Owners of small and medium gardens want a lawn that stays short without giving up their weekends. They need a robotic lawn mower that works unattended inside a buried boundary wire, day or night, and drives itself back to charge. Children, pets and furniture share the lawn. The mower must notice an obstacle that it touches from any side, notice being picked up, and stop its blades. One obvious stop control on top must keep it stopped until someone restarts it on purpose. The owner sets the timetable and code on the mower, adjusts the cutting height without tools, and changes blades at home with a hand tool.

The charging station is fixed. The mower backs onto it. Two arms reach under the tail, between 110 and 135 mm above the lawn. Their sprung contacts face each other at a height of 130 mm and press on faces 92 mm apart.

We mould garden appliances and assemble them by hand with screwdrivers. Tools should open along one line, with side actions only where nothing else serves.

| Target | Value |
|---|---|
| Lawn | up to 700 m² |
| Slope | 25% |
| Cutting height | 25 mm or lower, to 45 mm or higher |
| Battery and mean draw | 18 V, 20 W |
| Mowing per charge | 1 h |
| Recharge | within 90 min |
| Blades at rest after a stop | within 2 s |
| Protection | IP44 |
| Length, width, height | at most 650 × 520 × 300 mm |
| Mass with battery | at most 8.5 kg |
| Safety standard | EN 50636-2-107 |
| Volume | 40,000 a year |

---

## What the lawn and the slope demand

I plan on 8.1 kg, of which 0.56 kg is ballast. On a 25% slope the pull is 8.1 × 9.81 × 0.243 = 19.3 N. With two driven wheels of 100 mm radius that is 0.97 Nm each, before the grass resists.

For bumps I take three times the weight on one wheel: 3 × 8.1 × 9.81 = 238 N. The caster gets 30% of that, about 70 N.

A 170 mm cut at 0.35 m/s covers 0.17 × 0.35 × 3,600 = 214 m² an hour. One hour of mowing in every 2.5 h gives about 2,000 m² a day, nearly three times the lawn. Random paths overlap, so this reserve is needed.

## Four choices that fix the layout

| Question | Taken | Set aside |
|---|---|---|
| Wheels | Two driven in front, one caster behind | Four driven: two more gearmotors add 0.84 kg, and fixed wheels at the tail would scrub sideways over the grass in every turn |
| Feeling touch and lifting | A whole shell that floats on the chassis | A switched front bumper: blind at the tail and to lifting |
| Cutting height | The cutter moves inside the chassis | Raising the whole body: 30 mm of travel would carry the 17 mm high charging faces off the station's contacts |
| Cutter | A disc with three swinging blades | A rigid bar: a stone would meet the whole rotor, where a swinging blade of 2.5 g folds back |

All electrics but the charging strips and the ends of their leads go into one sealed room. The shell above it may leak, and rain runs off the lid.

## Driving without tipping

Each wheel has an 18 V brushless gearmotor of 100:1, rated at 1.6 Nm with a peak of 3.5 Nm. The slope takes 0.97 Nm. The remaining 0.63 Nm a wheel gives 13 N for rolling through grass, about a sixth of the weight.

A 688 ball bearing in the drive flange carries the wheel, whose middle lies 32.5 mm further out. At 238 N the 8 mm shaft sees 238 × 32.5 / 50 = 155 MPa, below the 205 MPa or so at which 304 stainless yields. The gearbox's own bearing must hold the shaft against this tilt, so a bump test has to include it. As drawn, the shaft ends 17.5 mm behind the 688's middle, so the 688 takes at least 238 × 50 / 17.5 = 680 N. Makers rate a 688 at only about 600 to 700 N static, which leaves no margin. The bump test must also show that its races stay free of dents, or a larger bearing is needed. The shaft slides through the bearing and is held by retaining compound, so no pressing force passes through the gearbox.

Braking is the delicate part. Without ballast I estimate that 1.3 Nm a wheel would tip the mower onto its nose down the steepest slope. The motor bridges would have to limit braking to about 0.9 Nm, which barely matches the 0.89 Nm that the slope asks of 7.5 kg.

A steel bar of 0.56 kg is therefore screwed down at the back of the sealed room, 220 mm behind the axle. It adds 0.56 × 9.81 × 0.97 × 0.22 = 1.17 Nm against tipping. With the mower's weight about 140 mm high, that is 1.17 / 0.14 = 8.4 N at the treads, or 0.42 Nm a wheel. The mower then tips at about 1.7 Nm, and the bridges limit braking to 1.2 Nm. Beyond the slope's 0.97 Nm this leaves 0.23 Nm a wheel, or 4.6 N, which stops the mower from 0.35 m/s in about 0.11 m without help from the grass.

Backing straight uphill needs the bar too. In heavy grass I estimate only about 3 mm of margin in the position of the weight without it, before the caster lifts. The weight lies about 160 mm ahead of the bar, which moves it back by 0.56 × 160 / 8.1 = 11 mm. The bar costs some grip uphill. Grip and tipping both have to be tested.

The caster is a bent 7.94 mm stainless rod with 25 mm of trail, turning in two 608 bearings. Its solid rubber tyre is deliberately heavy, to keep the tail down when the mower backs uphill.

## Cutting, and setting the height by hand

The 42 mm cutter motor drives the disc directly at 2,900 rpm, which is 304 rad/s. A blade's centre of mass runs at 67 mm radius, so it pulls outward with 0.0025 × 0.067 × 304² = 15 N. The motor's rated 0.08 Nm is 24 W at that speed. Normal cutting must stay well below this for the mean draw to hold.

The motor stands in a cup that slides in a guide. A knob turns a drum cam through 288 degrees and lifts the cup in four steps of 7.5 mm, from 20 to 50 mm. Level lands hold each setting. The cam only lifts, and the cutter sinks by its own weight of about 7 N. The bellows that seals the gap must therefore be thin and soft. The ramps lean about 19 degrees, so lifting 7 N needs about 0.05 Nm, plus the friction of cam, guide and the knob's O-ring.

A guard surrounds the disc. Its rim hangs 3 mm below the blades, and 8 mm of air separates it from their tips.

## A shell that feels, and a stop that stays

Four rubber posts with ball studs carry the shell. It floats 8 mm each way until pegs on the lid meet rings under the shell. The front posts also rise 6 mm. Two magnets in the shell move over sensors inside the sealed room, so no switch pierces the wall for either signal.

The stop button rocks on a pin ahead of its pad and presses a sealed switch that cuts the motor supply. Further down it releases the hatch over keypad and knob. A sprung lock then rises and holds the button at 4.5 degrees, with the switch still open, until the hatch is shut. Even then the mower starts only if the keypad has told it to. Its 15 keys and the display also serve for timetable and code, whose software has yet to be worked out.

## Keeping water out

The chassis halves meet at 140 mm above the lawn. A 4.2 mm sponge cord lies in a groove, and the lid's tongue leaves it 2.9 mm, a squeeze of 31%. Fourteen screws and two dowels hold the joint. O-rings seal the drives, cutter motor and knob, grommets seal the charging leads, and a membrane vent evens the pressure.

## Materials and how each family is made

At 40,000 a year hardened moulds and press tools are justified.

| Pieces | Material | Process |
|---|---|---|
| Shell, surround, trim, hatch, stop button, hubcaps | ASA, for sunlight | Injection moulded; trim painted |
| Bumper, skirt, guard, drive wheels, caster centre | PP, for knocks | Injection moulded |
| Chassis halves, battery cover, cup, guide, cam bearing | PP-GF30 | Injection moulded |
| Drive flanges, hubs, cutting disc, hinge blocks | PA6-GF30 | Injection moulded |
| Cam, knob, button lock, snap sockets | Acetal | Injection moulded |
| Keypad frame; keymat | PC; silicone | Injection moulded; pressed |
| Bellows, caster tyre | EPDM | Pressed |
| Blades | Stainless 420 | Stamped, hardened, ground |
| Blade screws; ball studs | 23MnB4; C10C | Cold headed, thread rolled |
| Caster rod; hinge and button pins | Stainless 304 | Bent and drilled; cut |
| Ballast | Steel, zinc plated | Sawn from 40 × 20 mm bar, drilled and counterbored |
| Charging strips | Brass, nickel plated | Stamped |
| Hatch spring; button and lock springs | Stainless 301; 304 | Wound |
| Circuit boards | FR4 | Etched, reflowed |
| Battery gasket and pad | Foam | Die cut |

Moulding asks for draft: 1.5 degrees on the lower chassis and 2 on the lid. The bumper's six ribs step outward as they go down, so they leave the tool straight. Slides are kept for the drive collars and for cross holes.

Motors, battery, bearings, seals, rubber posts, display, switches and ordinary screws are bought.

## Leads, assembly and service

Plug-in leads run from the main board to motors, switches, battery and the other boards. Coils on the main and front boards sense the boundary wire. The steel ballast lies 35 mm behind the main board, so this has to be tested with the bar in place. The cutter's lead leaves the motor's side through slots in cup and guide, with slack for 30 mm of travel.

The lower chassis takes bellows, guide and cutter module from above, the wheel drives from the sides, then the ballast and the boards from above. The lid comes with keypad, display and switches fitted. Its leads are long enough to tip it up and unplug them. Knob, battery, disc, wheels, caster and posts follow, and the finished shell snaps on last.

The owner reaches the blades from below with a 2.5 mm hex key. Threadlocker secures their screws and must be renewed at each change. The battery comes out through a cover with six screws.

## Verdict against the brief

The tie and the caster sensor asked for below are not in the model that follows yet. They and the tests at the tail hold up its release.

| Target | Result |
|---|---|
| 700 m² | To be tested; nearly three coverages a day by area |
| 25% slope | Torque covers the slope alone, 0.97 of 1.6 Nm, and has to be tested in grass; downhill braking met by estimate, 1.2 Nm against 0.97 Nm; grip and tipping to be tested |
| Cutting height | Range met, 20 to 50 mm for 25 to 45 mm; sinking against bellows and friction to be tested |
| 18 V, 20 W | Voltage met; mean draw to be tested |
| 1 h per charge | Met at 20 W: 18 × 1.6 / 20 = 1.4 h |
| Recharge in 90 min | To be tested; 1.6 Ah / 1.3 A = 74 min before the current tapers |
| Blades at rest in 2 s | To be tested; estimate 1.3 s |
| Touch, lifting and stop | Missed at the tail, where the skirt passes over anything lower than 135 + 10 = 145 mm and lifting is felt only by the tilt sensor, and on the flanks behind the wheels, where the hem climbs from 51 mm; the rest to be tested |
| IP44, EN 50636-2-107 | To be tested |
| Size | Met, about 585 × 461 × 261 mm of 650 × 520 × 300 mm |
| Mass | Not shown yet, 8.1 of 8.5 kg as drawn; tie and caster sensor must together stay within the 0.4 kg left, and the whole mower must be weighed |
| Station | Shape met: faces 92.3 mm apart for 92 mm, from 123 to 140 mm high for contacts at 130 mm; the skirt clears the arms by about 10 mm at the tail; finding the way back and docking to be tested |
| 40,000 a year | Moulding, pressing and heading suit it; tool cycles and hand assembly time have to be worked out |

Of these weak spots I accept only the last:

- **Lifting by the shell.** I estimate that 6.2 kg, or 61 N, hangs below the posts, and that one snap socket lets go at 65 N. A jerk at one corner can pass that, so the mower should be carried by the chassis' tail. A tie from shell to chassis must catch the drop and still let the shell float. Its slack, the shock it takes and the way a screwdriver reaches it under the fitted shell have to be worked out.
- **Touch at the tail and rear flanks.** The controller stops the blades before the mower backs up, so each turn takes longer. The rear flanks swing sideways over low things, so the blades must also stand still until the turn ends. The wheel motors' current must show that the mower is blocked. The current that tells an obstacle from thick grass or a slope has to be found by test.
- **Lifting at the tail.** The tilt sensor must let the 25% slope pass, so 14 degrees of lift can go unnoticed on the level, and 28 when the mower faces uphill. A sensor must stop the blades when the caster loses its load. The stem's travel and spring have to be worked out for it, and whether bumps or downhill braking trip it has to be tested.
- **Cutter play.** At the highest setting 1.05 mm of clearance over 69 mm of guided length lets the blade tips move about 1.3 mm up or down.

design.py (build123d, millimetres) builds the pieces and their assembly, and ends with product, the parts list, where each made piece names the folder of its shop programs. Its other words: bodies: what moves as one, the first standing still; joins: how the copies of a body hold; joints: a tree, each at 0 in the pose drawn; holds_by: the pair that keeps a setting, or hand, or load; stops: copies that meet at the end of a range; loops: pins that close a linkage; followers: pushed along until they touch; rolls: how it runs on the floor; springs: their two ends; cables: drawn only; order: each copy with the way it comes from, and how far; show: about six seconds of the product at work; along: threaded on before the wire is fixed; slings: cloth or cord fast to two bodies; bends: pressed aside as the other moves; limbs: a latch, tab or flap that bends as part of its piece; yearly: how many are made in a year; spec: the ratings, loads, sizes and flows of such a product; drives: what moves each axis. Part 1 of 3:

FILE: design.py
import functools
import math
from itertools import accumulate

from build123d import *


# The nose points to -y and the mower's left side is +x. Shell and chassis pieces share the mower's origin.

# ---- Axes ----
AXLE_Y, AXLE_Z, WHEEL_X = 8, 100, 168
CUTTER_Y, CUT_HEIGHT, CUT_TRAVEL = 108, 35, 15  # cuts at 20 to 50
CASTER_Y, CASTER_TRAIL, CASTER_R = 282, 25, 45
HINGE_Y, HINGE_Z, HATCH_OPEN = -55, 247, 80
PIVOT_Y, PIVOT_Z, BUTTON_SWING = 180, 214, 6
POSTS = [(100, -98), (-100, -98), (84, 225), (-84, 225)]
FLOAT, POST_LIFT = 8, 6  # the shell's travel to its stops
FLOAT_STOPS, FLOAT_PEG, FLOAT_RING_Z = [(50, -84), (36, 240)], (10, 10), 209  # pegs on the lid (across, high) in rings under the shell

# ---- Skin: half outlines in plan run from nose to tail, and "c" marks a corner ----
SHELL_WALL, TOP_WALL, SEAM_GAP = 3, 2.5, 0.5
SHELL_FILLET, TOP_FILLET, ROOT_FILLET = 1.5, 1.2, 0.8  # inside corners between walls, and at the roots of ribs
WALL_RINGS = {
    40: [(0, -217), (60, -211), (115, -191), (160, -158), (194, -115), (217, -62), (229, 0), (228, 60), (216, 130), (197, 200), (169, 264), (134, 320), (81, 354), (0, 364)],
    140: [(0, -212), (58, -206), (110, -185), (152, -152), (185, -110), (208, -60), (218, 0), (217, 60), (207, 130), (190, 200), (164, 263), (130, 317), (79, 350), (0, 360)],
    280: [(0, -200), (54, -193), (101, -172), (138, -140), (166, -101), (182, -55), (188, 0), (190, 60), (186, 130), (174, 198), (154, 260), (123, 311), (74, 343), (0, 353)],
}
HUMP_ROWS = [(0, 165), (60, 162), (110, 152), (143, 140), (175, 122), (207, 97), (240, 62)]  # x, radius
BACK_RINGS = {
    150: [(0, -10), (238, -10, "c"), (235, 60), (229, 140), (226, 235), (202, 328), (123, 392), (0, 408)],
    192: [(0, -10), (193, -10, "c"), (190, 60), (183, 138), (175, 225), (156, 298), (97, 353), (0, 369)],
    236: [(0, -10), (137, -10, "c"), (133, 58), (121, 132), (103, 208), (84, 264), (55, 301), (0, 315)],
}
LEDGE_AT, LEDGE_R = (0, 202, -1306), 1500
VALLEY_R, LEDGE_BLEND, CREASE_R = 30, 6, 6
SEAM_Y, SEAM_Z, SEAM_SLOPE, HEM_Z, SPLIT_Y = 2, 123, 0.052, 51, -18
SEAM = [[(SEAM_Y, SEAM_Z), (12, 143), (28, 158), (58, 165)], [(58, 165), (140, 173), (215, 183), (290, 189), (420, 190)]]  # y, z
HEM = [[(97, HEM_Z), (111, 78), (132, 99), (165, 114)], [(165, 114), (230, 130), (300, 141), (420, 148)]]
SKIRT_PROUD, SHOULDER_R, FLANGE = 1.5, 4, 3
SKIRT_OPENING = [(210, -40), (209, 25), (199, 45), (199, 104), (177, 109), (160, 194), (137, 254), (107, 300), (64, 323), (22, 329)]
SKIRT_SCREWS, FLANK_SCREW = [(184, 124), (160, 215), (112, 305), (40, 334)], (205, 58)
BUMPER_PLAN = [(0, -213.5, 18), (58, -207.5, 18), (111.5, -186.5, 18), (154, -153.5, 18), (187.5, -111, 5), (210.5, -60.5, 5), (220.5, 0, 8), (221, 30, 8)]  # x, y, width of the flange
BUMPER_RIBS, RIB_STEP, RIB_DRAFT = 6, 1.4, 0.17
BUMPER_SCREWS, BUMPER_SEAT = [(45, -199), (138, -153), (171, -119), (213.5, -12)], 2.4
BAND_PLAN = [(0, -191), (50, -187), (94, -175, "c"), (114, -145, "c"), (121, -132), (134, -97), (142, -49), (146, 0), (146, 50), (139, 106), (128, 160), (113, 220), (97, 270), (64, 311), (0, 326)]
BAND_ROWS = [(45, 143, 142, 121, 153), (20, 146, 142, 123, 155), (0, 146, 142, 124, 157), (-20, 142, 144, 122, 160), (-42, 134, 147, 113, 165), (-62, 121, 152, 99, 171), (-75, 111, 155, 89, 175), (-88, 101, 158, 79, 177)]  # angle; x and radius at the foot and at the top
BAND_RINGS = {
    208: [(0, 10), (189, 10, "c"), (186, 60), (177, 137), (158, 221), (139, 294), (95, 351), (0, 369)],
    252: [(0, 10), (114, 10, "c"), (111, 60), (100, 132), (84, 204), (67, 251), (42, 283), (0, 294)],
}
BAND_LAP, CHIN_Z, LAND_Z, SKIN_BASE = 3, 150, 221, 125
CREST_Y, CREST_Z, CREST_HIGH, CREST_ROWS = -12, 96, 164, [(0, 181), (75, 171.5), (150, 142)]  # x, reach
DECK_Z, DECK_TILT = 248, 1.5
TRIM_PLAN = [(0, -186), (48, -182), (84, -172, "c"), (96, -151), (111, -110), (120, -55), (122, 0), (118, 52), (109, 110), (101, 170), (91, 230), (77, 268), (49, 295), (0, 304)]
FIELD_PLAN = [(0, -184), (76, -184, "c"), (86, -151), (101, -110), (109, -60), (108, -30, "c"), (0, -30)]
TRIM_THICK, FIELD_DEEP, TRIM_FOOT, TRIM_BAR = 3.2, 1.4, 151, 160
TRIM_LAND = [(33, TRIM_BAR), (47, TRIM_BAR + 3.2), (50.8, TRIM_BAR + 7)]  # x, z: a blunt land under the nose panel in place of a feather edge
TRIM_CORNER, FIELD_CORNER, PANEL_EDGE = (83, 18), 10, 4  # the trim's lower corners: x, radius
WELL_PLAN = [(0, -86), (86, -86, "c"), (97, -62, "c"), (100, 0), (98, 52), (88, 110), (79, 170), (70, 226), (58, 258), (35, 277), (0, 283)]
PANEL_PLAN = [(0, -176), (28, -174), (50, -169, "c"), (57, -132), (63, -80, "c"), (0, -80)]
PANEL_PROUD, PLATE_DEEP = 3, 0.8
BADGE, BADGE_Y = (96, 19), -118
TYPE_PLATE = [(44, -139), (36, -166), (-36, -166), (-44, -139)]
TRIM_SCREWS = [(106, -62), (104, 75), (89, 185), (36, 289)]
TRIM_PEG = (76, -135)
WINDOW, PIN_WINDOW, PLUNGER_WINDOW = (62, -38, 152), (40, 171, 187), (12, 213, 236)  # half width, from y to y
MAGNETS, MAGNET, MAGNET_Z = [(0, -93.5), (-66, 172)], (12, 4), 208.5  # lift and collision

# ---- Hatch and stop button ----
HATCH_PLAN = [(0, -45), (77, -45, "c"), (76, 40), (71, 130), (65, 202, "c"), (0, 202)]
HATCH_PANEL = [(0, -55), (61, -55, "c"), (57, 50), (48, 152, "c"), (0, 152)]
HATCH_STEP = [(51, 172), (47, 215)]
HATCH_HEM, HATCH_TOP, HATCH_ARCH, ARCH_Y, PANEL_HIGH, HATCH_EDGE = 231, 247, 3000, 60, 4, 4
ROLL_R, ROLL_HALF, ROLL_GROOVES, GROOVE_PITCH, APRON_Z = 14, 63, 8, 12.5, 238
HINGE_PIN, HINGE_X, HINGE_TOE = (5, 140), 68.5, 21
HINGE_PEG, HATCH_SEAT, OVERTRAVEL = (3, 14), (65, 190), 1  # pegs: across, from the pin
FIN_X, FIN_STOP = 52, (9, -20.7)  # where the open hatch's fins stop, from its hinge
LATCH_TIP, LATCH_Z, LATCH_GRIP, LATCH_HOOK, TONGUE = 204, 235, 2, 46, 17
TONGUE_TIP = LATCH_TIP - 0.5  # short of the lock's face, as the hatch's spring pushes it toward the catch
LOCK, LOCK_WALL, LOCK_RISE, LOCK_FLOOR = (28, 9), 1.6, 4, 213.5
LOCK_Y = LATCH_TIP - LOCK[1] / 2
LOCK_DRAIN, LOCK_DRAIN_X = 8, 9.5  # two holes in the floor of the lock's pocket
BUTTON_PLAN = [(0, 204), (64, 204, "c"), (59, 232), (46, 255), (24, 267), (0, 270)]
BUTTON_TOP, BUTTON_HEM, BUTTON_PAD = 244, 233, 2.5
PAD_PLAN = [(0, 196), (49, 196, "c"), (45, 230), (35, 249), (19, 259), (0, 262)]
PIVOT_PIN, ARM_X, ARM_Y, ARM_THICK, LUG_X = (3, 79), 26, (158, 220), (3.2, 4.6), 30  # the arms run from y to y
STOP_Y, SPRING_Y, PLUNGER, PLUNGER_Z = 224, 254, (18, 13), 214.6
HATCH_WIRE, HATCH_COIL_R, HATCH_COILS, HATCH_PITCH, HATCH_LEGS, LEG_SLOPE = 1.5, 4, 15.5, 1.7, (15, 23), 26  # the moving leg and the fixed one
SPRING_END = HATCH_PITCH * HATCH_COILS / 2
BUTTON_SPRING, LOCK_SPRING = (0.6, 9, 17), (0.5, 5, HATCH_HEM - LOCK_WALL - LOCK_FLOOR)  # wire, outside, fitted length

# ---- Chassis ----
TUB_PLAN = [(72, -122), (72, -72), (118, -46), (118, 168), (54, 200), (54, 256)]
TUB_R, TUB_WALL, TUB_DRAFT, LID_DRAFT, FLOOR_Z, SPLIT_Z, TOP_Z = 14, 3.5, 1.5, 2, 76, 140, 206
TUB_FILLET = TUB_WALL / 2  # inside corners
RAMP = (205, 228, 108)  # the floor rises over the caster: from y to y, to z
BALLAST, BALLAST_Y, BALLAST_Z, BALLAST_WEB, BALLAST_SCREWS = (92, 40, 20), 228, 124, 5, [(30, 233), (-30, 233)]  # the web lies under the screws' heads
RIM, GROOVE, GROOVE_DEEP, CORD = 7, 4.6, 4.4, 4.2
TUB_SCREWS = [(40, -132), (100, -67.7), (128, -30), (128, 60), (128, 148), (90, 193.2), (30, 266)]
TUB_DOWEL, DOWEL = (128, 104), (5, 14)
TAIL_X, TAIL_Y, TAIL_Z = 45, 325, 118
COLLAR_X, COLLAR_BORE, DRIVE_SCREWS = 130, 36, (17, 21)
CHIMNEY_R, CHIMNEY_Z, GUIDE_Z, GUIDE_TOP, GUIDE_SCREW = 49, 110, 111.2, 186, 43
BATTERY, BATTERY_Y, BATTERY_Z, BATTERY_ROOM = (93, 67, 19.5), -71, 77, (94.6, 68.6, 22.6)
BATTERY_STRAP = (16, 50, 0.4)
BATTERY_LEAD, BATTERY_SOCKET, GASKET, BATTERY_PAD = (24, 22), (13, 8, 9), (5, 2), (6, 3)  # gasket and pad: rim, thickness
COVER_SCREWS = [(58, -27), (-58, -27), (58, 27), (-58, 27), (0, -43.5), (0, 43.5)]
MAIN_BOARD, MAIN_Y, MAIN_RIBS = (150, 86), 172, 66
FRONT_BOARD, FRONT_Y, FRONT_RIBS = (100, 60), -95, 40
BOARD, BOARD_TOP, NOTCH, FUNNEL = 1.6, 199, (3, 4), 25
VOLTS, WHEEL_AMPS, CUTTER_AMPS, CHARGE_WIRE = 18, 1.2, 2, 1.7  # the bridges limit the current to these; AWG 22 wire
JACKS = {"battery": (64, 30), "switch": (64, 12), "left": (50, -32), "right": (-50, -32), "cutter": (-50, -6), "keys": (-36, 34), "stop": (-14, 34), "charge": (4, 34), "front": (30, 34)}  # on the main board
FRONT_JACK, KEY_JACK, DISPLAY_JACK = (-20, -17), (-28, 21.5), (0, -21.5)  # on their own boards
KEYS, KEY_PITCH, KEY, KEY_Y = (5, 3), (15, 13.5), (10, 7.5), 44
KEY_BOARD, KEY_BOARD_Z, KEY_SCREWS = (104, 54), 191.9, (46, 21)
DISPLAY_Y, DISPLAY_SCREWS, DISPLAY_Z, LENS = -8, (37.5, 15.5), 191.1, (65, 17)
KEYPAD, KEYPAD_Y, MAT_Z, MAT, BEAD = (104, 106), 22, 201, 1.4, (0.8, 0.5)
FRAME_SCREWS, FRAME_SEAT = [(x, y) for y in (-25.5, 14, 69.5) for x in (-28, 0, 28)] + [(x, KEY_Y) for x in (-43, 43)], 197.8
BREATHER, MAIN_SWITCH, GROMMET = (-90, 60), (24, 180), (12, 156)  # the last two on the lid's rear wall: x, z
STOP_PUSH = {"barrel": 16, "head": 18, "nut": 18, "thread": 15, "depth": 26, "button": 12, "proud": 4, "travel": 3.5}  # panel push buttons of 16 and 19
MAIN_PUSH = {"barrel": 19, "head": 22, "nut": 22, "thread": 16, "depth": 30, "button": 14.5, "proud": 0.3, "travel": 2.5}
PUSH_HEAD, PUSH_TABS, PUSH_NUT = 2, 7, (-2, -5)
PUSH_RING, PUSH_SEAT = 0.6, 0.5  # the rubber ring under the head: free and squeezed
TERMINAL, TERMINAL_BARREL = 0.75, 3.3
STRIP, STRIP_Y, STRIP_SCREWS = (48, 13, 17, 0.76), 298, (37, 15)  # length, flange, face, thickness
STRIP_BEND, STRIP_CORNER, STRIP_HOLE, STRIP_X = 1, 2, 3.2, TAIL_X + 0.4

# ---- Wheels, caster and cutter ----
WHEEL_R, TREAD_R, WHEEL_WIDE, WHEEL_WEB, LUGS, PEG_R = 100, 94, 30, 4, 20, 17
CAP_R, CAP_WALL, CAP_SPOKES = 95, 2.2, 6
GEARBOX, WHEEL_MOTOR, GEAR_SCREW_R, GEAR_RATIO, SHAFT_FLATS = (32, 38), (32, 44), 13, 100, 24
ROD, ROD_BEND, ROD_TOP, ROD_RUN, ROD_LEG, ROD_END = 7.94, 12, 148, 98, 44, -33  # 5/16 inch rod, a slip fit in 608 bearings
CASTER_WIDE, SOCKET_Z, CROSS_PIN, CROSS_PIN_LONG = 50, 119, 2.5, 16
CASTER_RIM, RIM_BEAD = 30, (1, 0.7)  # the rim's radius; the bead: high, half its crest
TYRE_TIGHT, TYRE_CROWN, TYRE_SHOULDER = 0.5, 1.4, 8
BEARING_608, BEARING_688, SEAT_TIGHT = (8, 22, 7), (8, 16, 5), 0.08
DRIVE_SEAT, KNOB_SEAT, RING_GROOVE, RING_LEAD = COLLAR_BORE + 3, 17.3, 2.8, (1.5, 20, 0.3)  # radial O-rings; lead-in: long, angle, edge radius
RING_DEEP = RING_LEAD[0] + RING_GROOVE / 2
SHAFT_PLAY = 0.03  # the gearmotor's 8 shaft slides through the wheel's bearing
SCREW_SEAL, MOTOR_SEAL, SEAL_SQUEEZE = (3, 1), (35, 1.5), 0.22  # O-rings: bore, cord
CUP_R, CUP_FLOOR, CUP_TOP, CUP_SCREW_R, FOLLOWER_Z = 35, 22, 130, 28, 122.5  # above the blades
CUT_MOTOR, CUT_SCREW_R, FOLLOWER = (42, 50), 12.5, (5, 28)
CUT_SHAFT, SHAFT_STEP, HUB_LAND, CUT_LEAD_Z = (10, 6, 2.5), 18, 3, 68  # shaft: across, below its step, to its flat
CAM_R, CAM_FLOOR, CAM_TOP, CAM_STEP, CAM_TURN, CAM_LAND = 22, 132, 177, 72, 144, 12  # five lands, 7.5 apart in height
CAM_PLATE, CAM_PIN_LONG = 2.5, 28
CAM_PIN_Z = GUIDE_TOP + CAM_PLATE + 0.3 + CROSS_PIN / 2
KNOB_R, KNOB_Z, KNOB_TOP, COLLAR_TOP, KNOB_FLAT = 25, 213, 227, 211, 3.3
GUARD_R, DISC_R, HUB_Z, HUB_SCREW_R, INSERT = 96, 72, 8, 12, (6, 8)  # insert: across the flats, long
GUARD_DROP = 3  # the guard's rim ends this far below the blades
BLADE, BLADE_EYE, BLADE_R, BLADE_BEVEL = (35, 18, 0.61), 8, 57.5, 15
BLADE_HOLE, BLADE_HEAD, BLADE_HEX, BLADE_SHOULDER, BLADE_THREAD = 5.3, (9, 2.4), (2.5, 1.6), (5, 1), (4, 0.7, 6.5)  # M4: size, pitch, reach
POST, STUD_BALL, STUD_HIGH, PAD_THICK = (20, 40), 12, 12, 3
SOCKET_WALL, SOCKET_THROAT, SOCKET_SLIT, SOCKET_HIGH = 1.8, 10.4, 1.6, 10.5
STUD_NECK, STUD_TOP, STUD_HEX, STUD_THREAD = 7, 5.2, (4, 3.2), (5, 0.8, 7)  # M5: size, pitch, reach
LIFT_SHOULDER, LIFT_THREAD = 20, (2.4, 9.5)  # ISO 7379
BALL_Z = SPLIT_Z + POST[1] + STUD_HIGH
BALL_SEAT = STUD_BALL / 2 + 0.08
PAD_Z = BALL_Z + SOCKET_HIGH
POST_BEND = round(math.degrees(math.asin((FLOAT - 0.05) / (POST[1] / 2 + STUD_HIGH))), 1)
PILOT = {2.2: 1.8, 2.9: 2.3, 3.5: 2.8, 4.2: 3.4}  # cored holes for thread-forming screws
WELL_Z = LAND_Z + TOP_WALL


# ---- Plain features ----
def tan(degrees):
    return math.tan(math.radians(degrees))


def blank_of(d, pitch):
    """The diameter that a thread is rolled from."""
    return d - 0.65 * pitch


def seat_deep(o_ring):
    """The depth of a face seal's seat."""
    return o_ring[1] * (1 - SEAL_SQUEEZE)


def polar(r, degrees):
    return r * math.cos(math.radians(degrees)), r * math.sin(math.radians(degrees))


def both(points):
    """Each point and its mirror image across x = 0."""
    return [(side * p[0], *p[1:]) for p in points for side in (1, -1)]


def closed(half):
    """An outline from its right half."""
    return [*half, *((-x, y) for x, y in half[::-1])]


def corners(dx, dy, x=0, y=0):
    return [(x + a * dx, y + b * dy) for b in (-1, 1) for a in (1, -1)]


def around(r, count, first=0):
    return [polar(r, first + 360 * k / count) for k in range(count)]


def cut(*tools):
    add(list(tools), mode=Mode.SUBTRACT)


def block(x0, x1, y0, y1, z0, z1):
    return Solid.make_box(x1 - x0, y1 - y0, z1 - z0, Plane((x0, y0, z0)))


def peg(d, z0, z1, at=(0, 0), draft=0.0):
    """A round boss or core pin, d across at z0; with draft it narrows toward z1."""
    plane = Plane((*at, z0), (1, 0, 0), (0, 0, math.copysign(1, z1 - z0)))
    high = abs(z1 - z0)
    return Solid.make_cone(d / 2, d / 2 - high * tan(draft), high, plane) if draft else Solid.make_cylinder(d / 2, high, plane)


def cross_peg(d, x0, x1, y, z):
    return Solid.make_cylinder(d / 2, x1 - x0, Plane((x0, y, z), (0, 1, 0), (1, 0, 0)))


def turned(profile):
    """A profile of (radius, z), revolved about z; a third number rounds that corner."""
    face = Face(Wire.make_polygon([(p[0], 0, p[1]) for p in profile]))
    for r, z, corner in (p for p in profile if len(p) > 2):
        face = face.fillet_2d(corner, [min(face.vertices(), key=lambda v: math.hypot(v.X - r, v.Z - z))])
    return Solid.revolve(face, 360, Axis.Z)


def ring_seat(bore, mouth):
    """The seat of a radial O-ring, down from z = mouth, behind a lead-in with rounded edges (ISO 3601-2)."""
    long, angle, corner = RING_LEAD
    rim, floor = bore / 2 + long * tan(angle), mouth - long - RING_GROOVE
    return turned([(0, floor), (bore / 2, floor), (bore / 2, mouth - long, 3 * corner), (rim, mouth, corner), (rim + 1, mouth), (rim + 1, mouth + 1), (0, mouth + 1)])


def creases(body):
    """The edges at which two faces meet at an angle."""
    sides = {}
    for face in body.faces():
        for edge in face.edges():
            sides.setdefault(edge, []).append(face)
    return [e for e, faces in sides.items() if len(faces) == 2 and faces[0].normal_at(e @ 0.5).dot(faces[1].normal_at(e @ 0.5)) < 0.98]


def round_top(body, r):
    """Rounds the edges of its top."""
    return body.fillet(r, [e for e in creases(body) if min((e @ 0).Z, (e @ 1).Z) > body.bounding_box().min.Z + 0.1])


def rooted(body, plate, r, least=0):
    """The two as one, with the corner between them rounded where it is longer than least."""
    whole = body + plate
    return whole.fillet(r, [e for e in new_edges(body, plate, combined=whole) if e.length > least])


def sunk(body, tool, r):
    """The body without the tool, with the edges that this leaves rounded."""
    rest = body - tool
    return rest.fillet(r, new_edges(body, tool, combined=rest))


def at_level(edges, z):
    """The edges that lie at that height from end to end."""
    return [e for e in edges if all(abs((e @ t).Z - z) < 0.01 for t in (0, 0.5, 1))]


def offset_points(points, grow):
    """The corners of a polygon that runs anticlockwise, moved outward."""
    out = [Vector((b - a).Y, -(b - a).X).normalized() for a, b in zip(points, points[1:] + points[:1])]
    return [p + (a + b) * (grow / (1 + a.dot(b))) for p, a, b in zip(points, out[-1:] + out, out)]


def rounded(points, z, r=0.0, grow=0.0):
    """A polygon that runs anticlockwise, with corners of radius r, grown outward."""
    points = offset_points([Vector(x, y, z) for x, y in points], grow)
    if not r:
        return Wire.make_polygon(points)
    arcs = []
    for a, p, b in zip(points[-1:] + points, points, points[1:] + points[:1]):
        back, on = (a - p).normalized(), (b - p).normalized()
        radius, half = r + math.copysign(1, on.cross(back).Z) * grow, math.acos(back.dot(on)) / 2
        reach = radius / math.tan(half)
        arcs.append((p + back * reach, p + (back + on).normalized() * (radius / math.sin(half) - radius), p + on * reach))
    return Wire([e for arc, then in zip(arcs, arcs[1:] + arcs[:1]) for e in (Edge.make_three_point_arc(*arc), Edge.make_line(arc[2], then[0]))])


def slab(points, z0, z1, draft=0.0, r=0.0, grow=0.0):
    """That polygon raised from z0 to z1; with draft it narrows toward z1."""
    if not draft:
        return Solid.extrude(Face(rounded(points, z0, r, grow)), (0, 0, z1 - z0))
    return Solid.make_loft([rounded(points, z0, r, grow), rounded(points, z1, r, grow - abs(z1 - z0) * tan(draft))], True)


def oblong(w, h, x=0, y=0):
    return [(x - w / 2, y - h / 2), (x + w / 2, y - h / 2), (x + w / 2, y + h / 2), (x - w / 2, y + h / 2)]


def rib(a, b, thick, z0, z1, draft=0.6):
    """A rib from a to b in plan, thick at its root z0."""
    a, b = Vector(a), Vector(b)
    side = Vector((b - a).Y, -(b - a).X).normalized() * (thick / 2)
    return slab([(p.X, p.Y) for p in (a + side, b + side, b - side, a - side)], z0, z1, draft)


def across(profile, x0=-300, x1=300):
    """A side view of (y, z), extruded across the mower."""
    return Solid.extrude(Face(Wire.make_polygon([(x0, y, z) for y, z in profile])), (x1 - x0, 0, 0))


def hollow(outer, inner):
    """The wall between two bodies that stand on one level, open below."""
    skins = [body.faces().sort_by(lambda f: f.bounding_box(optimal=False).max.Z) for body in (outer, inner)]
    rim = Face(skins[0][0].outer_wire(), [skins[1][0].outer_wire()])
    return Solid(Shell([rim, *skins[0][1:], *skins[1][1:]]))


# ---- The bodies that the skin is cut from; d grows each of them ----
def outline(half, grow=0.0, z=0.0):
    """A closed curve, symmetric about x = 0, through the points of its half."""
    rows = [*half, *((-p[0], *p[1:]) for p in half[-2:0:-1])]
    first = next((k for k, p in enumerate(rows) if len(p) > 2), len(half) - 1)
    rows = rows[first:] + rows[:first]
    flat = [Vector(p[0], p[1], z) for p in rows]
    along = [0, *accumulate((b - a).length for a, b in zip(flat, flat[1:] + flat[:1]))]
    points, sharp = offset_points(flat, grow), [k for k, p in enumerate(rows) if len(p) > 2]
    if not sharp:
        return Wire([Edge.make_spline(points, periodic=True, parameters=list(range(len(rows) + 1)))])
    runs = [((points + points[:1])[a:b + 1], along[a:b + 1]) for a, b in zip(sharp, sharp[1:] + [len(rows)])]
    straight = lambda run: all((p - run[0]).cross(run[-1] - run[0]).length < 1e-6 for p in run)
    return Wire([Edge.make_line(run[0], run[-1]) if straight(run) else Edge.make_spline(run, parameters=at) for run, at in runs])


def prism(half, z0, z1, grow=0.0, draft=0.0):
    """That curve raised from z0 to z1; with draft it narrows toward z1."""
    return Solid.make_loft([outline(half, grow, z0), outline(half, grow - abs(z1 - z0) * tan(draft), z1)], True)


def side_wall(d):
    return Solid.make_loft([outline(half, d, z) for z, half in WALL_RINGS.items()])


def hump(d):
    """The swell over the wheels: a barrel about an axis 8 ahead of theirs."""
    line = Edge.make_spline([Vector(x, 0, r) for x, r in [*((-x, r) for x, r in HUMP_ROWS[:0:-1]), *HUMP_ROWS]])
    points = [line @ (k / 12) + Vector(-(line % (k / 12)).Z, 0, (line % (k / 12)).X) * d for k in range(13)]
    points = [Vector(p.X, 0, AXLE_Z - p.Z) for p in points]
    ends = [points[-1], Vector(points[-1].X, 0, AXLE_Z), Vector(points[0].X, 0, AXLE_Z), points[0]]
    return Solid.revolve(Face(Wire([Edge.make_spline(points), *(Edge.make_line(a, b) for a, b in zip(ends, ends[1:]))])), 360, Axis((0, 0, AXLE_Z), (1, 0, 0)))


def slope(rings, d):
    """A sloping back, through level rings that run round the tail."""
    return Solid.make_loft([outline(half, 0, z + 1.25 * d) for z, half in rings.items()])


def ledge(d):
    """The shallow dome over the bumper."""
    return Solid.make_sphere(LEDGE_R + d, Plane(LEDGE_AT, (0, 0, -1), (0, 1, 0))) & block(-235, 235, -240, -20, 60, 200)


def band(d):
    """The flanks of the dark band over the hump, in sections about the hump's axis."""
    def section(angle, x0, r0, x1, r1):
        run = (x0 - x1) / (r1 - r0)
        at = lambda side, r: Vector(side * (x0 - run * (r - r0) + d * math.hypot(1, run)), polar(r, angle)[1], AXLE_Z + polar(r, angle)[0])
        return Wire.make_polygon([at(1, 120), at(1, 200), at(-1, 200), at(-1, 120)])
    return Solid.make_loft([section(*row) for row in BAND_ROWS])


def crest(d):
    """The crown of the nose: arches that shorten toward the sides."""
    def arch(x, reach):
        points = [Vector(x, CREST_Y + polar(reach + d, a)[0], CREST_Z + polar(CREST_HIGH + d, a)[1]) for a in range(0, 181, 20)]
        return Wire([Edge.make_spline(points, parameters=list(range(len(points)))), Edge.make_line(points[-1], points[0])])
    return Solid.make_loft([arch(x, reach) for x, reach in [*((-x, reach) for x, reach in CREST_ROWS[:0:-1]), *CREST_ROWS]])


def deck(d):
    return across([(0, 100), (380, 100), (380, DECK_Z + d - 380 * tan(DECK_TILT)), (0, DECK_Z + d)], -200, 200)


def seam_z(y):
    """The height of the seam under the shell."""
    if y <= SEAM_Y:
        return SEAM_Z + SEAM_SLOPE * (y - SEAM_Y)
    curve = Edge.make_spline([Vector(0, *p) for p in SEAM[1]])
    return round(min((curve @ (k / 400) for k in range(401)), key=lambda p: abs(p.Y - y)).Z, 1)


def side_view(runs, closing, dy=0.0, dz=0.0):
    """Curves of (y, z), closed by straight lines and carried across the mower."""
    def wire(x):
        at = lambda p: Vector(x, p[0] + dy, p[1] + dz)
        rest = [at(p) for p in (runs[-1][-1], *closing, runs[0][0])]
        return Wire([*(Edge.make_spline([at(p) for p in run]) for run in runs), *(Edge.make_line(a, b) for a, b in zip(rest, rest[1:]))])
    return Solid.make_loft([wire(-250), wire(250)], True)


def under_seam(dy=0.0, dz=0.0):
    return side_view(SEAM, [(420, 0), (-250, 0), (-250, seam_z(-250))], dy, dz)


def behind_split(gap):
    """What lies behind the slanted split between bumper and skirt."""
    y = lambda z: gap + SPLIT_Y + (SEAM_Y + 1 - SPLIT_Y) * (z - HEM_Z) / (SEAM_Z - HEM_Z)
    return across([(y(20), 20), (430, 20), (430, 260), (y(130), 260), (y(130), 130)])


@functools.cache
def dome(d):
    """The grey shell's body: hump, back and ledge inside the side wall, sunk under the surround."""
    with BuildPart() as body:
        add([hump(d), slope(BACK_RINGS, d), ledge(d), block(-235, 235, -25, 400, 60, 151 + 1.25 * d)])
        add(side_wall(d) & block(-300, 300, -300, 400, 95, 300), mode=Mode.INTERSECT)
        cut(prism(BAND_PLAN, LAND_Z + min(d, 0), 280, -BAND_LAP - d, -1))
    return body.part


# ---- Shell ----
def make_shell():
    """The grey dome. It carries bumper, skirt, surround, magnets and the four sockets, and floats until its rings meet the lid's pegs."""
    bosses = [(p, seam_z(p[1]) + 1.5) for p in both([*SKIRT_SCREWS, FLANK_SCREW, *BUMPER_SCREWS])]
    lock, ring_bore = oblong(*LOCK, 0, LOCK_Y), FLOAT_PEG[0] + 2 * FLOAT - 2 * (FLOAT_RING_Z - TOP_Z) * tan(1)
    with BuildPart() as outer:
        add(blended(0))
        cut(*(Pos(*p, PAD_Z + PAD_THICK) * turned([(0, 0), (13.5, 0, SHELL_FILLET), (14.5, 55), (0, 55)]) for p in POSTS), slab(lock, LOCK_FLOOR, LAND_Z + 1, -1, 1, 2.1))
    with BuildPart() as room:
        add(sunk(blended(-SHELL_WALL), Part() + [peg(27 + 2 * SHELL_WALL, PAD_Z, 260, p, -1) for p in POSTS], SHELL_FILLET))
        cut(*(boss(7, z, p) for p, z in bosses), slab(lock, LOCK_FLOOR - TOP_WALL, LAND_Z, -1, 1, 4.1))
        cut(*(slab(oblong(8, 4, x, y), seam_z(y) + 1.5, LAND_Z, -0.6) for x, y in both([(FLANK_SCREW[0] + 6, FLANK_SCREW[1])])))  # these two bosses are tied to the wall
        cut(*(peg(MAGNET[0] + 4, MAGNET_Z, 230, p, -1) for p in MAGNETS), *(Pos(*p, BALL_Z) * ball_cup() for p in POSTS))
        r, roof = ring_bore / 2, LAND_Z - SHELL_WALL
        lean = (roof - FLOAT_RING_Z) * tan(1)
        ring = turned([(r, FLOAT_RING_Z), (r + 2, FLOAT_RING_Z), (r + 2 + lean, roof, ROOT_FILLET), (r + 3.2, roof), (r + 3.2, LAND_Z), (r - 1.2, LAND_Z), (r - 1.2, roof), (r - lean, roof, ROOT_FILLET)])
        cut(*(Pos(*p) * ring for p in both(FLOAT_STOPS)))
    with BuildPart() as shell:
        add(hollow(outer.part, room.part))
        cut(under_seam(0, SEAM_GAP), *(peg(9.4, z, z - 3, p) for p, z in bosses[-2:]))  # the last two bosses stand in the wall, which clears the bumper's pads
        cut(*(peg(MAGNET[0] + 0.1, MAGNET_Z - 1, MAGNET_Z + MAGNET[1], p) for p in MAGNETS), *(peg(MAGNET[0] - 2, MAGNET_Z, LAND_Z - SHELL_WALL, p, 1) for p in MAGNETS))
        cut(*(slab(window(*size), LAND_Z - 5, LAND_Z + 1, r=r) for size, r in ((WINDOW, 8), (PIN_WINDOW, 2), (PLUNGER_WINDOW, 3))))
        cut(*(slab(oblong(7, ARM_Y[1] - PIVOT_Y, x, (ARM_Y[1] + PIVOT_Y) / 2), LAND_Z - 5, LAND_Z + 1, r=2) for x in (ARM_X, -ARM_X)))
        cut(*(peg(3.9, LAND_Z - 5, LAND_Z + 1, p) for p in both(TRIM_SCREWS)), *(peg(8, LAND_Z - 5, LAND_Z + 1, p) for p in both([(HINGE_X, HINGE_Y)])))
        cut(*(slab(oblong(8.6, 3.2, x, y + side * 9.6), PAD_Z - 1, PAD_Z + PAD_THICK + 1) for x, y in POSTS for side in (1, -1)))  # slots for the sockets' hooks
        cut(*(peg(LOCK_DRAIN, LOCK_FLOOR + 1, LOCK_FLOOR - TOP_WALL - 1, p, 1) for p in both([(LOCK_DRAIN_X, LOCK_Y)])))  # rain that runs down the lock drains here
        add([rib((x, PIVOT_Y - 4), (x, PIVOT_Y + 4), 2.4, LAND_Z - 1, PIVOT_Z - 3) for x in (PIN_WINDOW[0] + 1.3, -PIN_WINDOW[0] - 1.3)])  # they shut the button's pin in
        add(peg(LOCK_SPRING[1] - 1.4, LOCK_FLOOR - 1, LOCK_FLOOR + 2.5, (0, LOCK_Y), 8))
    return shell.part


def window(half, y0, y1):
    return oblong(2 * half, y1 - y0, 0, (y0 + y1) / 2)


def boss(d, z, at):
    """A screw boss that hangs from the skin down to z, cored up to the skin."""
    return peg(d, z, z + 45, at, -0.6) - peg(PILOT[3.5], z, z + 45, at, 0.52)


def ball_cup():
    """The seat that rests on top of a ball stud."""
    return peg(STUD_BALL - 0.2, 3, SOCKET_HIGH + 1.5, draft=-0.6) - Solid.make_sphere(BALL_SEAT) - peg(6.2, 0, SOCKET_HIGH + 2, draft=0.6)


def blend_of(body, edge):
    """Which edges of the dome are blended: the valleys behind the hump and ahead of it, and the crease on top of the side wall."""
    middle, faces = edge @ 0.5, [f for f in body.faces() if any(edge.is_same(e) for e in f.edges())]
    if len(faces) < 2 or not 110 < middle.Z < LAND_Z - 5:
        return None
    a, b = (f.normal_at(middle) for f in faces)
    if a.dot(b) > 0.995:
        return None
    walls = [n for n in (a, b) if n.Z < 0.2]
    return "crease" if walls else "valley" if middle.Y > AXLE_Y else "ledge"


def blended(d):
    with BuildPart() as body:
        add(dome(d))
        for kind, r in (("valley", VALLEY_R - d), ("ledge", LEDGE_BLEND - d), ("crease", CREASE_R + d)):
            fillet([e for e in body.edges() if blend_of(body.part, e) == kind], r)
        edges = creases(body.part)  # the recess under the surround: its rim is a hollow corner from inside, and its foot from outside
        if d:
            fillet([e for e in edges if (e @ 0.5).Z > LAND_Z], ROOT_FILLET)  # more would make a lump that sinks in the skin
        else:
            fillet(max(at_level(edges, LAND_Z), key=lambda e: e.length), SHELL_FILLET)
    return body.part


def make_bumper():
    """Six ribs that step outward, so that they leave the mould straight."""
    rows = [*((-x, y, w) for x, y, w in BUMPER_PLAN[:0:-1]), *BUMPER_PLAN]
    line = Edge.make_spline([Vector(x, y) for x, y, _ in rows])

    def section(x, y, flange):
        along = line.tangent_at(Vector(x, y))
        out = Vector(along.Y, -along.X)
        at = lambda u, z: Vector(x, y, z) + out * u
        top = lambda u: SEAM_Z + SEAM_SLOPE * (at(u, 0).Y - SEAM_Y)
        edges, u, z, pitch = [], SKIRT_PROUD - RIB_STEP, top(0.1), (top(0) - HEM_Z) / BUMPER_RIBS
        for k in range(BUMPER_RIBS):
            foot = HEM_Z + pitch * (BUMPER_RIBS - 1 - k)
            edges.append(Edge.make_bezier(at(u, z), at(u + RIB_STEP - 0.05, z - 0.15), at(u + RIB_STEP, z - 2.2)))
            edges.append(Edge.make_line(at(u + RIB_STEP, z - 2.2), at(u + RIB_STEP + RIB_DRAFT, foot)))
            u, z = u + RIB_STEP + RIB_DRAFT, foot
        back = [at(u, z), at(u - 2.5, z), at(-2, top(-2) - FLANGE), at(-flange, top(-flange) - FLANGE + 0.2), at(-flange, top(-flange)), edges[0] @ 0]
        return Wire([*edges, *(Edge.make_line(a, b) for a, b in zip(back, back[1:]))])

    with BuildPart() as bumper:
        add(Solid.make_loft([section(*row) for row in rows]))
        cut(behind_split(-0.2))
        screw_pads(BUMPER_SCREWS)
        cut(*(peg(9.6, seam_z(p[1]) - BUMPER_SEAT, HEM_Z, p) for p in both(BUMPER_SCREWS)))  # the screws' seats are sunk, as the last four pads stand out of the flange
    return bumper.part


def screw_pads(points):
    """Level seats in a sloping flange."""
    seats = [(p, seam_z(p[1])) for p in both(points)]
    add([peg(9, z - FLANGE - 1, z + 1.5, p) for p, z in seats])
    cut(*(peg(3.9, z + 2, z - 6, p, 1) for p, z in seats))


def make_skirt():
    """The smooth flanks and the tail; they rise behind the wheels to clear the charging station."""
    with BuildPart() as outer:
        add(side_wall(SKIRT_PROUD) & under_seam())
        wall = outer.faces().sort_by(lambda f: f.bounding_box(optimal=False).size.Z)[-1]
        fillet([e for e in wall.edges() if min((e @ 0).Z, (e @ 1).Z) > HEM_Z], SHOULDER_R)
    with BuildPart() as skirt:
        add(hollow(outer.part, side_wall(SKIRT_PROUD - SHELL_WALL) & under_seam(1.5, -FLANGE)))
        cut(slab(closed(SKIRT_OPENING), 100, 220, r=10))
        screw_pads([*SKIRT_SCREWS, FLANK_SCREW])
        add(behind_split(0.2), mode=Mode.INTERSECT)
        cut(side_view(HEM, [(440, 148), (440, 0), (-60, 0), (-60, HEM_Z)]))
    return skirt.part


def crown(d):
    """The surround's body before its edge is trimmed: the band, closed by the seat of the trim, with the nose panel and the hatch's well."""
    seat = d - TRIM_THICK
    chin = prism(BAND_PLAN, 100, CHIN_Z + d, 1 + d, 0.6) if d else block(-200, 200, -200, 0, 100, CHIN_Z)
    with BuildPart() as body:
        add([band(d) & crest(seat), slope(BAND_RINGS, d) & deck(seat), chin & block(-200, 200, -220, d - 100, 100, 200)])
        add([cross_peg(250 + 2 * d, -210 - d, 210 + d, 0, AXLE_Z), block(-215 - d, 215 + d, 5 - d, 400 + d, 100, 212 + d)])
        panel = crest(PANEL_PROUD + d) & prism(PANEL_PLAN, CHIN_Z - 8, 275, 0.7 + d, 0.6)
        add(panel.fillet(PANEL_EDGE + d, [e for e in panel.edges() if abs((e @ 0.5).X) > 30 and abs((e @ 0).Y - (e @ 1).Y) > 30 and (e @ 0.5).Z > CHIN_Z]))
        cut(prism(WELL_PLAN, WELL_Z + d, 275, -1.5 - d, -2), block(-300, 300, -300, 500, -50, SKIN_BASE))
        edges = creases(body.part)  # the well: its rim is a hollow corner from inside, and its foot from outside
        foot = at_level(edges, WELL_Z + d)
        rim = [e for wall in body.faces() if wall.bounding_box().size.Z > 1 and set(foot) & set(wall.edges()) for e in wall.edges() if e in edges and min((e @ 0).Z, (e @ 1).Z) > WELL_Z]
        fillet(list(dict.fromkeys(rim)) if d else foot, TOP_FILLET)
        if d:  # under the chin
            fillet([e for e in at_level(creases(body.part), CHIN_Z + d) if (e @ 0.5).Y < BAND_PLAN[3][1] - 10 and min((e @ 0).Y, (e @ 1).Y) < BAND_PLAN[2][1] + 3], TOP_FILLET)
        else:  # beside the nose panel, under the trim
            fillet([e for e in creases(body.part) if PANEL_PLAN[2][0] < abs((e @ 0.5).X) < PANEL_PLAN[4][0] and abs((e @ 0).Y - (e @ 1).Y) > 80], ROOT_FILLET)
    return body.part


def make_surround():
    with BuildPart() as outer:
        add(crown(0))
        plates = [slab(oblong(*BADGE, 0, BADGE_Y), 160, 270, r=BADGE[1] / 2 - 0.5), slab(TYPE_PLATE[::-1], 160, 270, r=3)]
        cut(*(plate - crest(PANEL_PROUD - PLATE_DEEP) for plate in plates))  # recesses for badge and type plate
    with BuildPart() as surround:
        add(hollow(outer.part, crown(-TOP_WALL)))
        add(prism(BAND_PLAN, SKIN_BASE - 1, 275, 1, 0.6), mode=Mode.INTERSECT)
        cut(ledge(0.8), hump(1.1) - prism(BAND_PLAN, LAND_Z - 1, 280, -8))
        cut(slab(window(*WINDOW), LAND_Z - 1, WELL_Z + 1, r=10, grow=-2), slab(window(*PLUNGER_WINDOW), LAND_Z - 1, WELL_Z + 1, r=3))
        cut(*(peg(8.4, LAND_Z - 1, 270, p, -0.6) for p in both(TRIM_SCREWS)), *(peg(3.3, 190, 240, p, -0.6) for p in both([TRIM_PEG])))
        cut(*(peg(3.9, LAND_Z - 1, WELL_Z + 1, p) for p in both([(HINGE_X, HINGE_Y)])), *(peg(HINGE_PEG[0] + 0.1, LAND_Z - 1, WELL_Z + 1, p) for p in corners(HINGE_X, HINGE_PEG[1], 0, HINGE_Y)))
        bar_y, bar_top = HINGE_Y + FIN_STOP[0] + 1.5, WELL_Z + 5
        for x in (FIN_X, -FIN_X):  # braced bars that stop the open hatch
            add([rib((x - 6, bar_y), (x + 6, bar_y), 3, WELL_Z - 1, bar_top), *(rib((x + dx, bar_y), (x + dx, bar_y + 7.5), 2, WELL_Z - 1, bar_top - 0.5) for dx in (3, -3))])
        add(spring_fork())
        add([rib((x - 5, y), (x + 5, y), 2.4, WELL_Z - 1, HATCH_HEM - OVERTRAVEL) for x, y in both([HATCH_SEAT])])  # the shut hatch's seats
        add(peg(BUTTON_SPRING[1] - 2.2, WELL_Z - 1, WELL_Z + 2, (0, SPRING_Y), 5))
        add([rib((x, PIVOT_Y - 5), (x, PIVOT_Y + 5), 3, LAND_Z + 1, PIVOT_Z - 4.5) for x in (LUG_X, -LUG_X)])
        cut(*(slab(oblong(ARM_THICK[1] + 1, ARM_Y[1] - PIVOT_Y + 7, side * (ARM_X + (ARM_THICK[0] - ARM_THICK[1]) / 2), (ARM_Y[1] + PIVOT_Y - 7) / 2), LAND_Z - 1, WELL_Z + 1) for side in (1, -1)))
        cut(cross_peg(PIVOT_PIN[0] + 0.2, -40, 40, PIVOT_Y, PIVOT_Z))
        low = HATCH_HEM - OVERTRAVEL - 1  # the lock's sleeve: low under the hatch's edge, and as high as the catch where the catch presses on it
        add(slab(oblong(*LOCK, 0, LOCK_Y), WELL_Z - 1, LATCH_Z, 0.6, 1, 2.2) - across([(LOCK_Y - 2, low), (LATCH_TIP + 4, low), (LATCH_TIP + 4, LATCH_Z + 1), (LOCK_Y - 3.5, LATCH_Z + 1)]))
        cut(slab(oblong(*LOCK, 0, LOCK_Y), LAND_Z - 1, LATCH_Z + 1, 0.6, 1, 0.2))
    return surround.part


def spring_fork():
    """The hatch spring's fixed leg lies along this slope for 8, between two cheeks."""
    top, foot, wire = HINGE_Z - ROLL_R - 1.8, WELL_Z - 1, HATCH_WIRE / 2
    y = lambda z: HINGE_Y + (HINGE_Z - z) * tan(LEG_SLOPE) - (HATCH_COIL_R + wire) / math.cos(math.radians(LEG_SLOPE))
    with BuildPart() as fork:
        add(slab(oblong(6, 10.5, SPRING_END, y(top) + 3.25), foot, top, 1))
        cut(across([(y(top + 1), top + 1), (y(foot), foot), (y(top) + 12, foot), (y(top) + 12, top + 1)]) & slab(oblong(HATCH_WIRE + 0.4, 40, SPRING_END, HINGE_Y), foot, top + 1, -1))
    return fork.part


def round_foot(body, r):
    """Rounds the two sides of its underside."""
    return body.fillet(r, [e for e in body.faces().sort_by(Axis.Z)[0].edges() if abs((e @ 0.5).X) > 1])


def make_trim():
    """The silver ring. Its eight bosses pass through the surround and clamp it to the shell."""
    stock = block(-135, 135, -220, 330, SKIN_BASE, 300)
    with BuildPart() as outer:
        add([crest(0), deck(0)])
        add(stock, mode=Mode.INTERSECT)
        cut(round_foot(prism(FIELD_PLAN, TRIM_BAR, 275, 0, -0.6), FIELD_CORNER) - crest(-FIELD_DEEP))
    with BuildPart() as room:
        add([crest(0.1 - TRIM_THICK), deck(0.1 - TRIM_THICK)])
        add(block(-132, 132, -220, 327, SKIN_BASE, 300), mode=Mode.INTERSECT)
        cut(*(boss(6.8, LAND_Z, p) for p in both(TRIM_SCREWS)), *(peg(3, 196, 240, p, -0.6) for p in both([TRIM_PEG])))
    with BuildPart() as trim:
        add(hollow(outer.part, room.part))
        add(prism(TRIM_PLAN, TRIM_FOOT - 1, 275, 0.7, 0.6), mode=Mode.INTERSECT)
        add(Rot(90, 0, 0) * slab(closed([(TRIM_CORNER[0], TRIM_FOOT), (TRIM_CORNER[0] + 80, TRIM_FOOT + 150)]), -340, 230, r=TRIM_CORNER[1]), mode=Mode.INTERSECT)
        cut(prism(WELL_PLAN, 200, 275, -1.5, -0.6))
        cut(prism(PANEL_PLAN, 275, CHIN_Z, 0.2, -0.6))
        cut(Rot(90, 0, 0) * slab(closed(TRIM_LAND), 160, 190))
    return trim.part


# ---- Hatch and stop button ----
def arch(d):
    """The hatch's top: a shallow arch from front to back."""
    return cross_peg(2 * (HATCH_ARCH + d), -90, 90, ARCH_Y, HATCH_TOP - HATCH_ARCH).rotate(Axis((0, ARCH_Y, HATCH_TOP - HATCH_ARCH), (1, 0, 0)), -90)


def roll(profile, r=0.0):
    """The upper half of the hinge roll, from a profile of (x, radius); r rounds its ribs."""
    face = Face(Wire.make_polygon([(x, HINGE_Y + out, HINGE_Z) for x, out in profile]))
    if r:
        face = face.fillet_2d(r, [v for v in face.vertices() if v.Y > HINGE_Y + ROLL_R - 0.01])
    return Solid.revolve(face, 180, Axis((0, HINGE_Y, HINGE_Z), (1, 0, 0)))


def hook_z(y):
    """The latch's face stands square to the line from the button's pin, so that a pull can't open it."""
    return LATCH_Z + (LATCH_TIP - y) * tan(LATCH_HOOK)

def hatch_body():
    """The hatch without the holes that two side pins form."""
    grooves = [GROOVE_PITCH * (k - (ROLL_GROOVES - 1) / 2) for k in range(ROLL_GROOVES)]
    end = [(ROLL_HALF, 0), (ROLL_HALF - 0.3, 7), (ROLL_HALF - 1.5, 11), (ROLL_HALF - 4, 13.3), (ROLL_HALF - 7, ROLL_R)]
    ribbed = [*((-x, r) for x, r in end), *(p for x in grooves for p in ((x - 1.5, ROLL_R), (x, ROLL_R - 1.1), (x + 1.5, ROLL_R))), *end[::-1]]
    inside = ROLL_R - 3.4
    step = lambda d: slab(closed(HATCH_STEP), HATCH_TOP - 5 + d, HATCH_TOP + 2 + d, 30, 6, d / 4) & arch(BUTTON_PAD + d)  # the stop button's pad runs on over it
    with BuildPart() as hatch:
        add([arch(0) & block(-85, 85, -60, 220, 220, 260), step(0)])
        add(prism(HATCH_PLAN, HATCH_HEM, 260, 0, 8), mode=Mode.INTERSECT)
        fillet([e for e in hatch.edges() if e.length > 200 and (e @ 0.5).Z > APRON_Z], HATCH_EDGE)
        add(prism(HATCH_PANEL, APRON_Z + 1, 260, 0, 12) & arch(PANEL_HIGH))
        cut(*(rib((x, HINGE_Y + ROLL_R + 1), (0.85 * x, HATCH_PANEL[-1][1] - 7), 1.8, 260, 240, 0.8) - arch(PANEL_HIGH - 0.7) for x in grooves))
        add([roll(ribbed, 4), slab(oblong(2 * ROLL_HALF - 3, 2 * ROLL_R - 2.4, 0, HINGE_Y), HINGE_Z, APRON_Z, 1, 6)])
        add([cross_peg(9, x, x + 5, HINGE_Y, HINGE_Z) & block(-70, 70, -70, 0, HINGE_Z - 4.5, HINGE_Z) for x in (ROLL_HALF - 5, -ROLL_HALF)])
        cheek = across([(HINGE_Y + 9, HATCH_HEM), (HINGE_Y + ROLL_R + 0.6, HATCH_HEM), (HINGE_Y + ROLL_R + 0.3, HINGE_Z), (HINGE_Y + 8, HINGE_Z)])
        add([cheek & slab(oblong(6, 30, side * (ROLL_HALF - 2.6), HINGE_Y + 10), HATCH_HEM - 1, HINGE_Z + 1, 1) for side in (1, -1)])
        tip, heel = (Vector(FIN_STOP[0], FIN_STOP[1] + up).rotate(Axis.Z, -HATCH_OPEN) for up in (0, 7.4))
        fin = across([(HINGE_Y + y, HINGE_Z + z) for y, z in ((heel.X, 0), (-ROLL_R, 0), (tip.X + 0.1, tip.Y + 2.2), (tip.X, tip.Y), (heel.X, heel.Y))])
        add([fin & slab(oblong(6, 30, x, HINGE_Y - 10), HINGE_Z + 1, HATCH_HEM, 1) for x in (FIN_X, -FIN_X)])  # they stop it when open
        cut(round_top(prism(HATCH_PLAN, HATCH_HEM - 1, 260, 0.1 - TOP_WALL, 8) & arch(-TOP_WALL), TOP_FILLET))
        cut(round_top(prism(HATCH_PANEL, HATCH_HEM - 1, 260, 1.9 - TOP_WALL, 12) & arch(PANEL_HIGH - TOP_WALL - 0.3), TOP_FILLET))
        cut(step(-TOP_WALL) & slab(oblong(120, 30, 0, HATCH_PLAN[-1][1] - 19.4), HATCH_HEM + 7, 260, 8))
        ribs = Part() + [rib((x, HATCH_PLAN[0][1] + 1.5), (x, 130), 2, HATCH_TOP, HATCH_HEM + 1) & arch(0.6 - TOP_WALL) for x in (ROLL_HALF - 3, 3 - ROLL_HALF)]
        add(rooted(hatch.part, ribs, 0.8, 100), mode=Mode.REPLACE)  # they carry a push on the open hatch to the fins
        lug_y, lug_top = HINGE_Y + inside + 0.5, HINGE_Z - 0.1  # the spring's moving leg bears on this lug
        add([rib((-SPRING_END - 6, lug_y), (-SPRING_END + 6, lug_y), 3.6, lug_top, HATCH_HEM + 1), rib((-SPRING_END, lug_y), (-SPRING_END, lug_y + 9), 1.8, lug_top, HATCH_HEM + 2)])
        cut(roll([(5 - ROLL_HALF, 0), (7.5 - ROLL_HALF, inside), (ROLL_HALF - 7.5, inside), (ROLL_HALF - 5, 0)]))
        cut(slab([(ROLL_HALF - 7.5, HINGE_Y - inside), (ROLL_HALF - 5, HINGE_Y), (ROLL_HALF - 7.5, HINGE_Y + inside), (7.5 - ROLL_HALF, HINGE_Y + inside), (5 - ROLL_HALF, HINGE_Y), (7.5 - ROLL_HALF, HINGE_Y - inside)], HINGE_Z, HATCH_HEM - 2, -1))
        cut(slab(oblong(8, 8, SPRING_END, HINGE_Y - inside - 1), APRON_Z - 1, HINGE_Z, 1))  # passes the spring's fixed leg
        root, notch = LATCH_TIP - 3.5, LOCK[0] / 2 + 2 - TONGUE / 2
        add(across([(root, HATCH_HEM), (LATCH_TIP - (LATCH_Z - HATCH_HEM) * tan(20), HATCH_HEM), (TONGUE_TIP, hook_z(TONGUE_TIP)), (root, hook_z(root))], -TONGUE / 2 - 1, TONGUE / 2 + 1))  # the stop button holds this tongue down
        cut(*(slab(oblong(notch, 12, side * (TONGUE + notch) / 2, LATCH_TIP - 2), HATCH_HEM - 1, hook_z(root) + 0.5, 1) for side in (1, -1)))  # room for the lock's horns
    return hatch.part


def make_hatch():
    with BuildPart() as hatch:
        add(hatch_body())
        cut(cross_peg(HINGE_PIN[0] + 0.3, -ROLL_HALF - 1, ROLL_HALF + 1, HINGE_Y, HINGE_Z))
    return hatch.part


def hinge_block_body():
    """The hinge block without the hole that a side pin forms. Its braced toes keep it upright."""
    high, wide = HINGE_Z - WELL_Z, 2 * (HINGE_X - ROLL_HALF)
    brace = across([(1 - HINGE_TOE, 2), (HINGE_TOE - 1, 2), (HINGE_TOE - 1.1, 3.4), (4, 9), (-4, 9), (1.1 - HINGE_TOE, 3.4)])
    with BuildPart() as lug:
        add(slab(oblong(wide, 8.6), 0, high + 4, 1))
        fillet(lug.edges().group_by(Axis.Z)[-1].filter_by(Axis.X), 3.5)
        add(slab(oblong(wide, 2 * HINGE_TOE), 0, 3, 1))
        add([brace & slab(oblong(2.8, 50, x), 0, 10, 1) for x in (wide / 2 - 1.4, 1.4 - wide / 2)])
        add([peg(HINGE_PEG[0], 0, 0.2 - TOP_WALL, (0, side * HINGE_PEG[1]), 5) for side in (1, -1)])
        cut(peg(PILOT[3.5], 0, high - 4, draft=0.5))
    return lug.part


def make_hinge_block():
    """Pegged and screwed to the well's floor; its blind hole shuts one end of the hinge pin in."""
    with BuildPart() as lug:
        add(hinge_block_body())
        cut(cross_peg(HINGE_PIN[0] + 0.2, HINGE_X - HINGE_PIN[1] / 2 - 0.5, 8, 0, HINGE_Z - WELL_Z))
    return lug.part


def make_hinge_pin():
    return pin(*HINGE_PIN)


def make_button_pin():
    return pin(*PIVOT_PIN)


def make_hatch_spring():
    """A torsion spring along z; its legs run toward +x."""
    coil = Edge.make_helix(HATCH_PITCH, HATCH_PITCH * HATCH_COILS, HATCH_COIL_R).rotate(Axis.Z, 90)
    moving, fixed = (Vector(long, 0, 0) for long in HATCH_LEGS)
    path = Wire([Edge.make_line(coil @ 0 + moving, coil @ 0), coil, Edge.make_line(coil @ 1, coil @ 1 + fixed)])
    with BuildPart() as spring:
        with BuildSketch(Plane(path @ 0, z_dir=path % 0)):
            Circle(HATCH_WIRE / 2)
        sweep(path=path)
    return spring.part
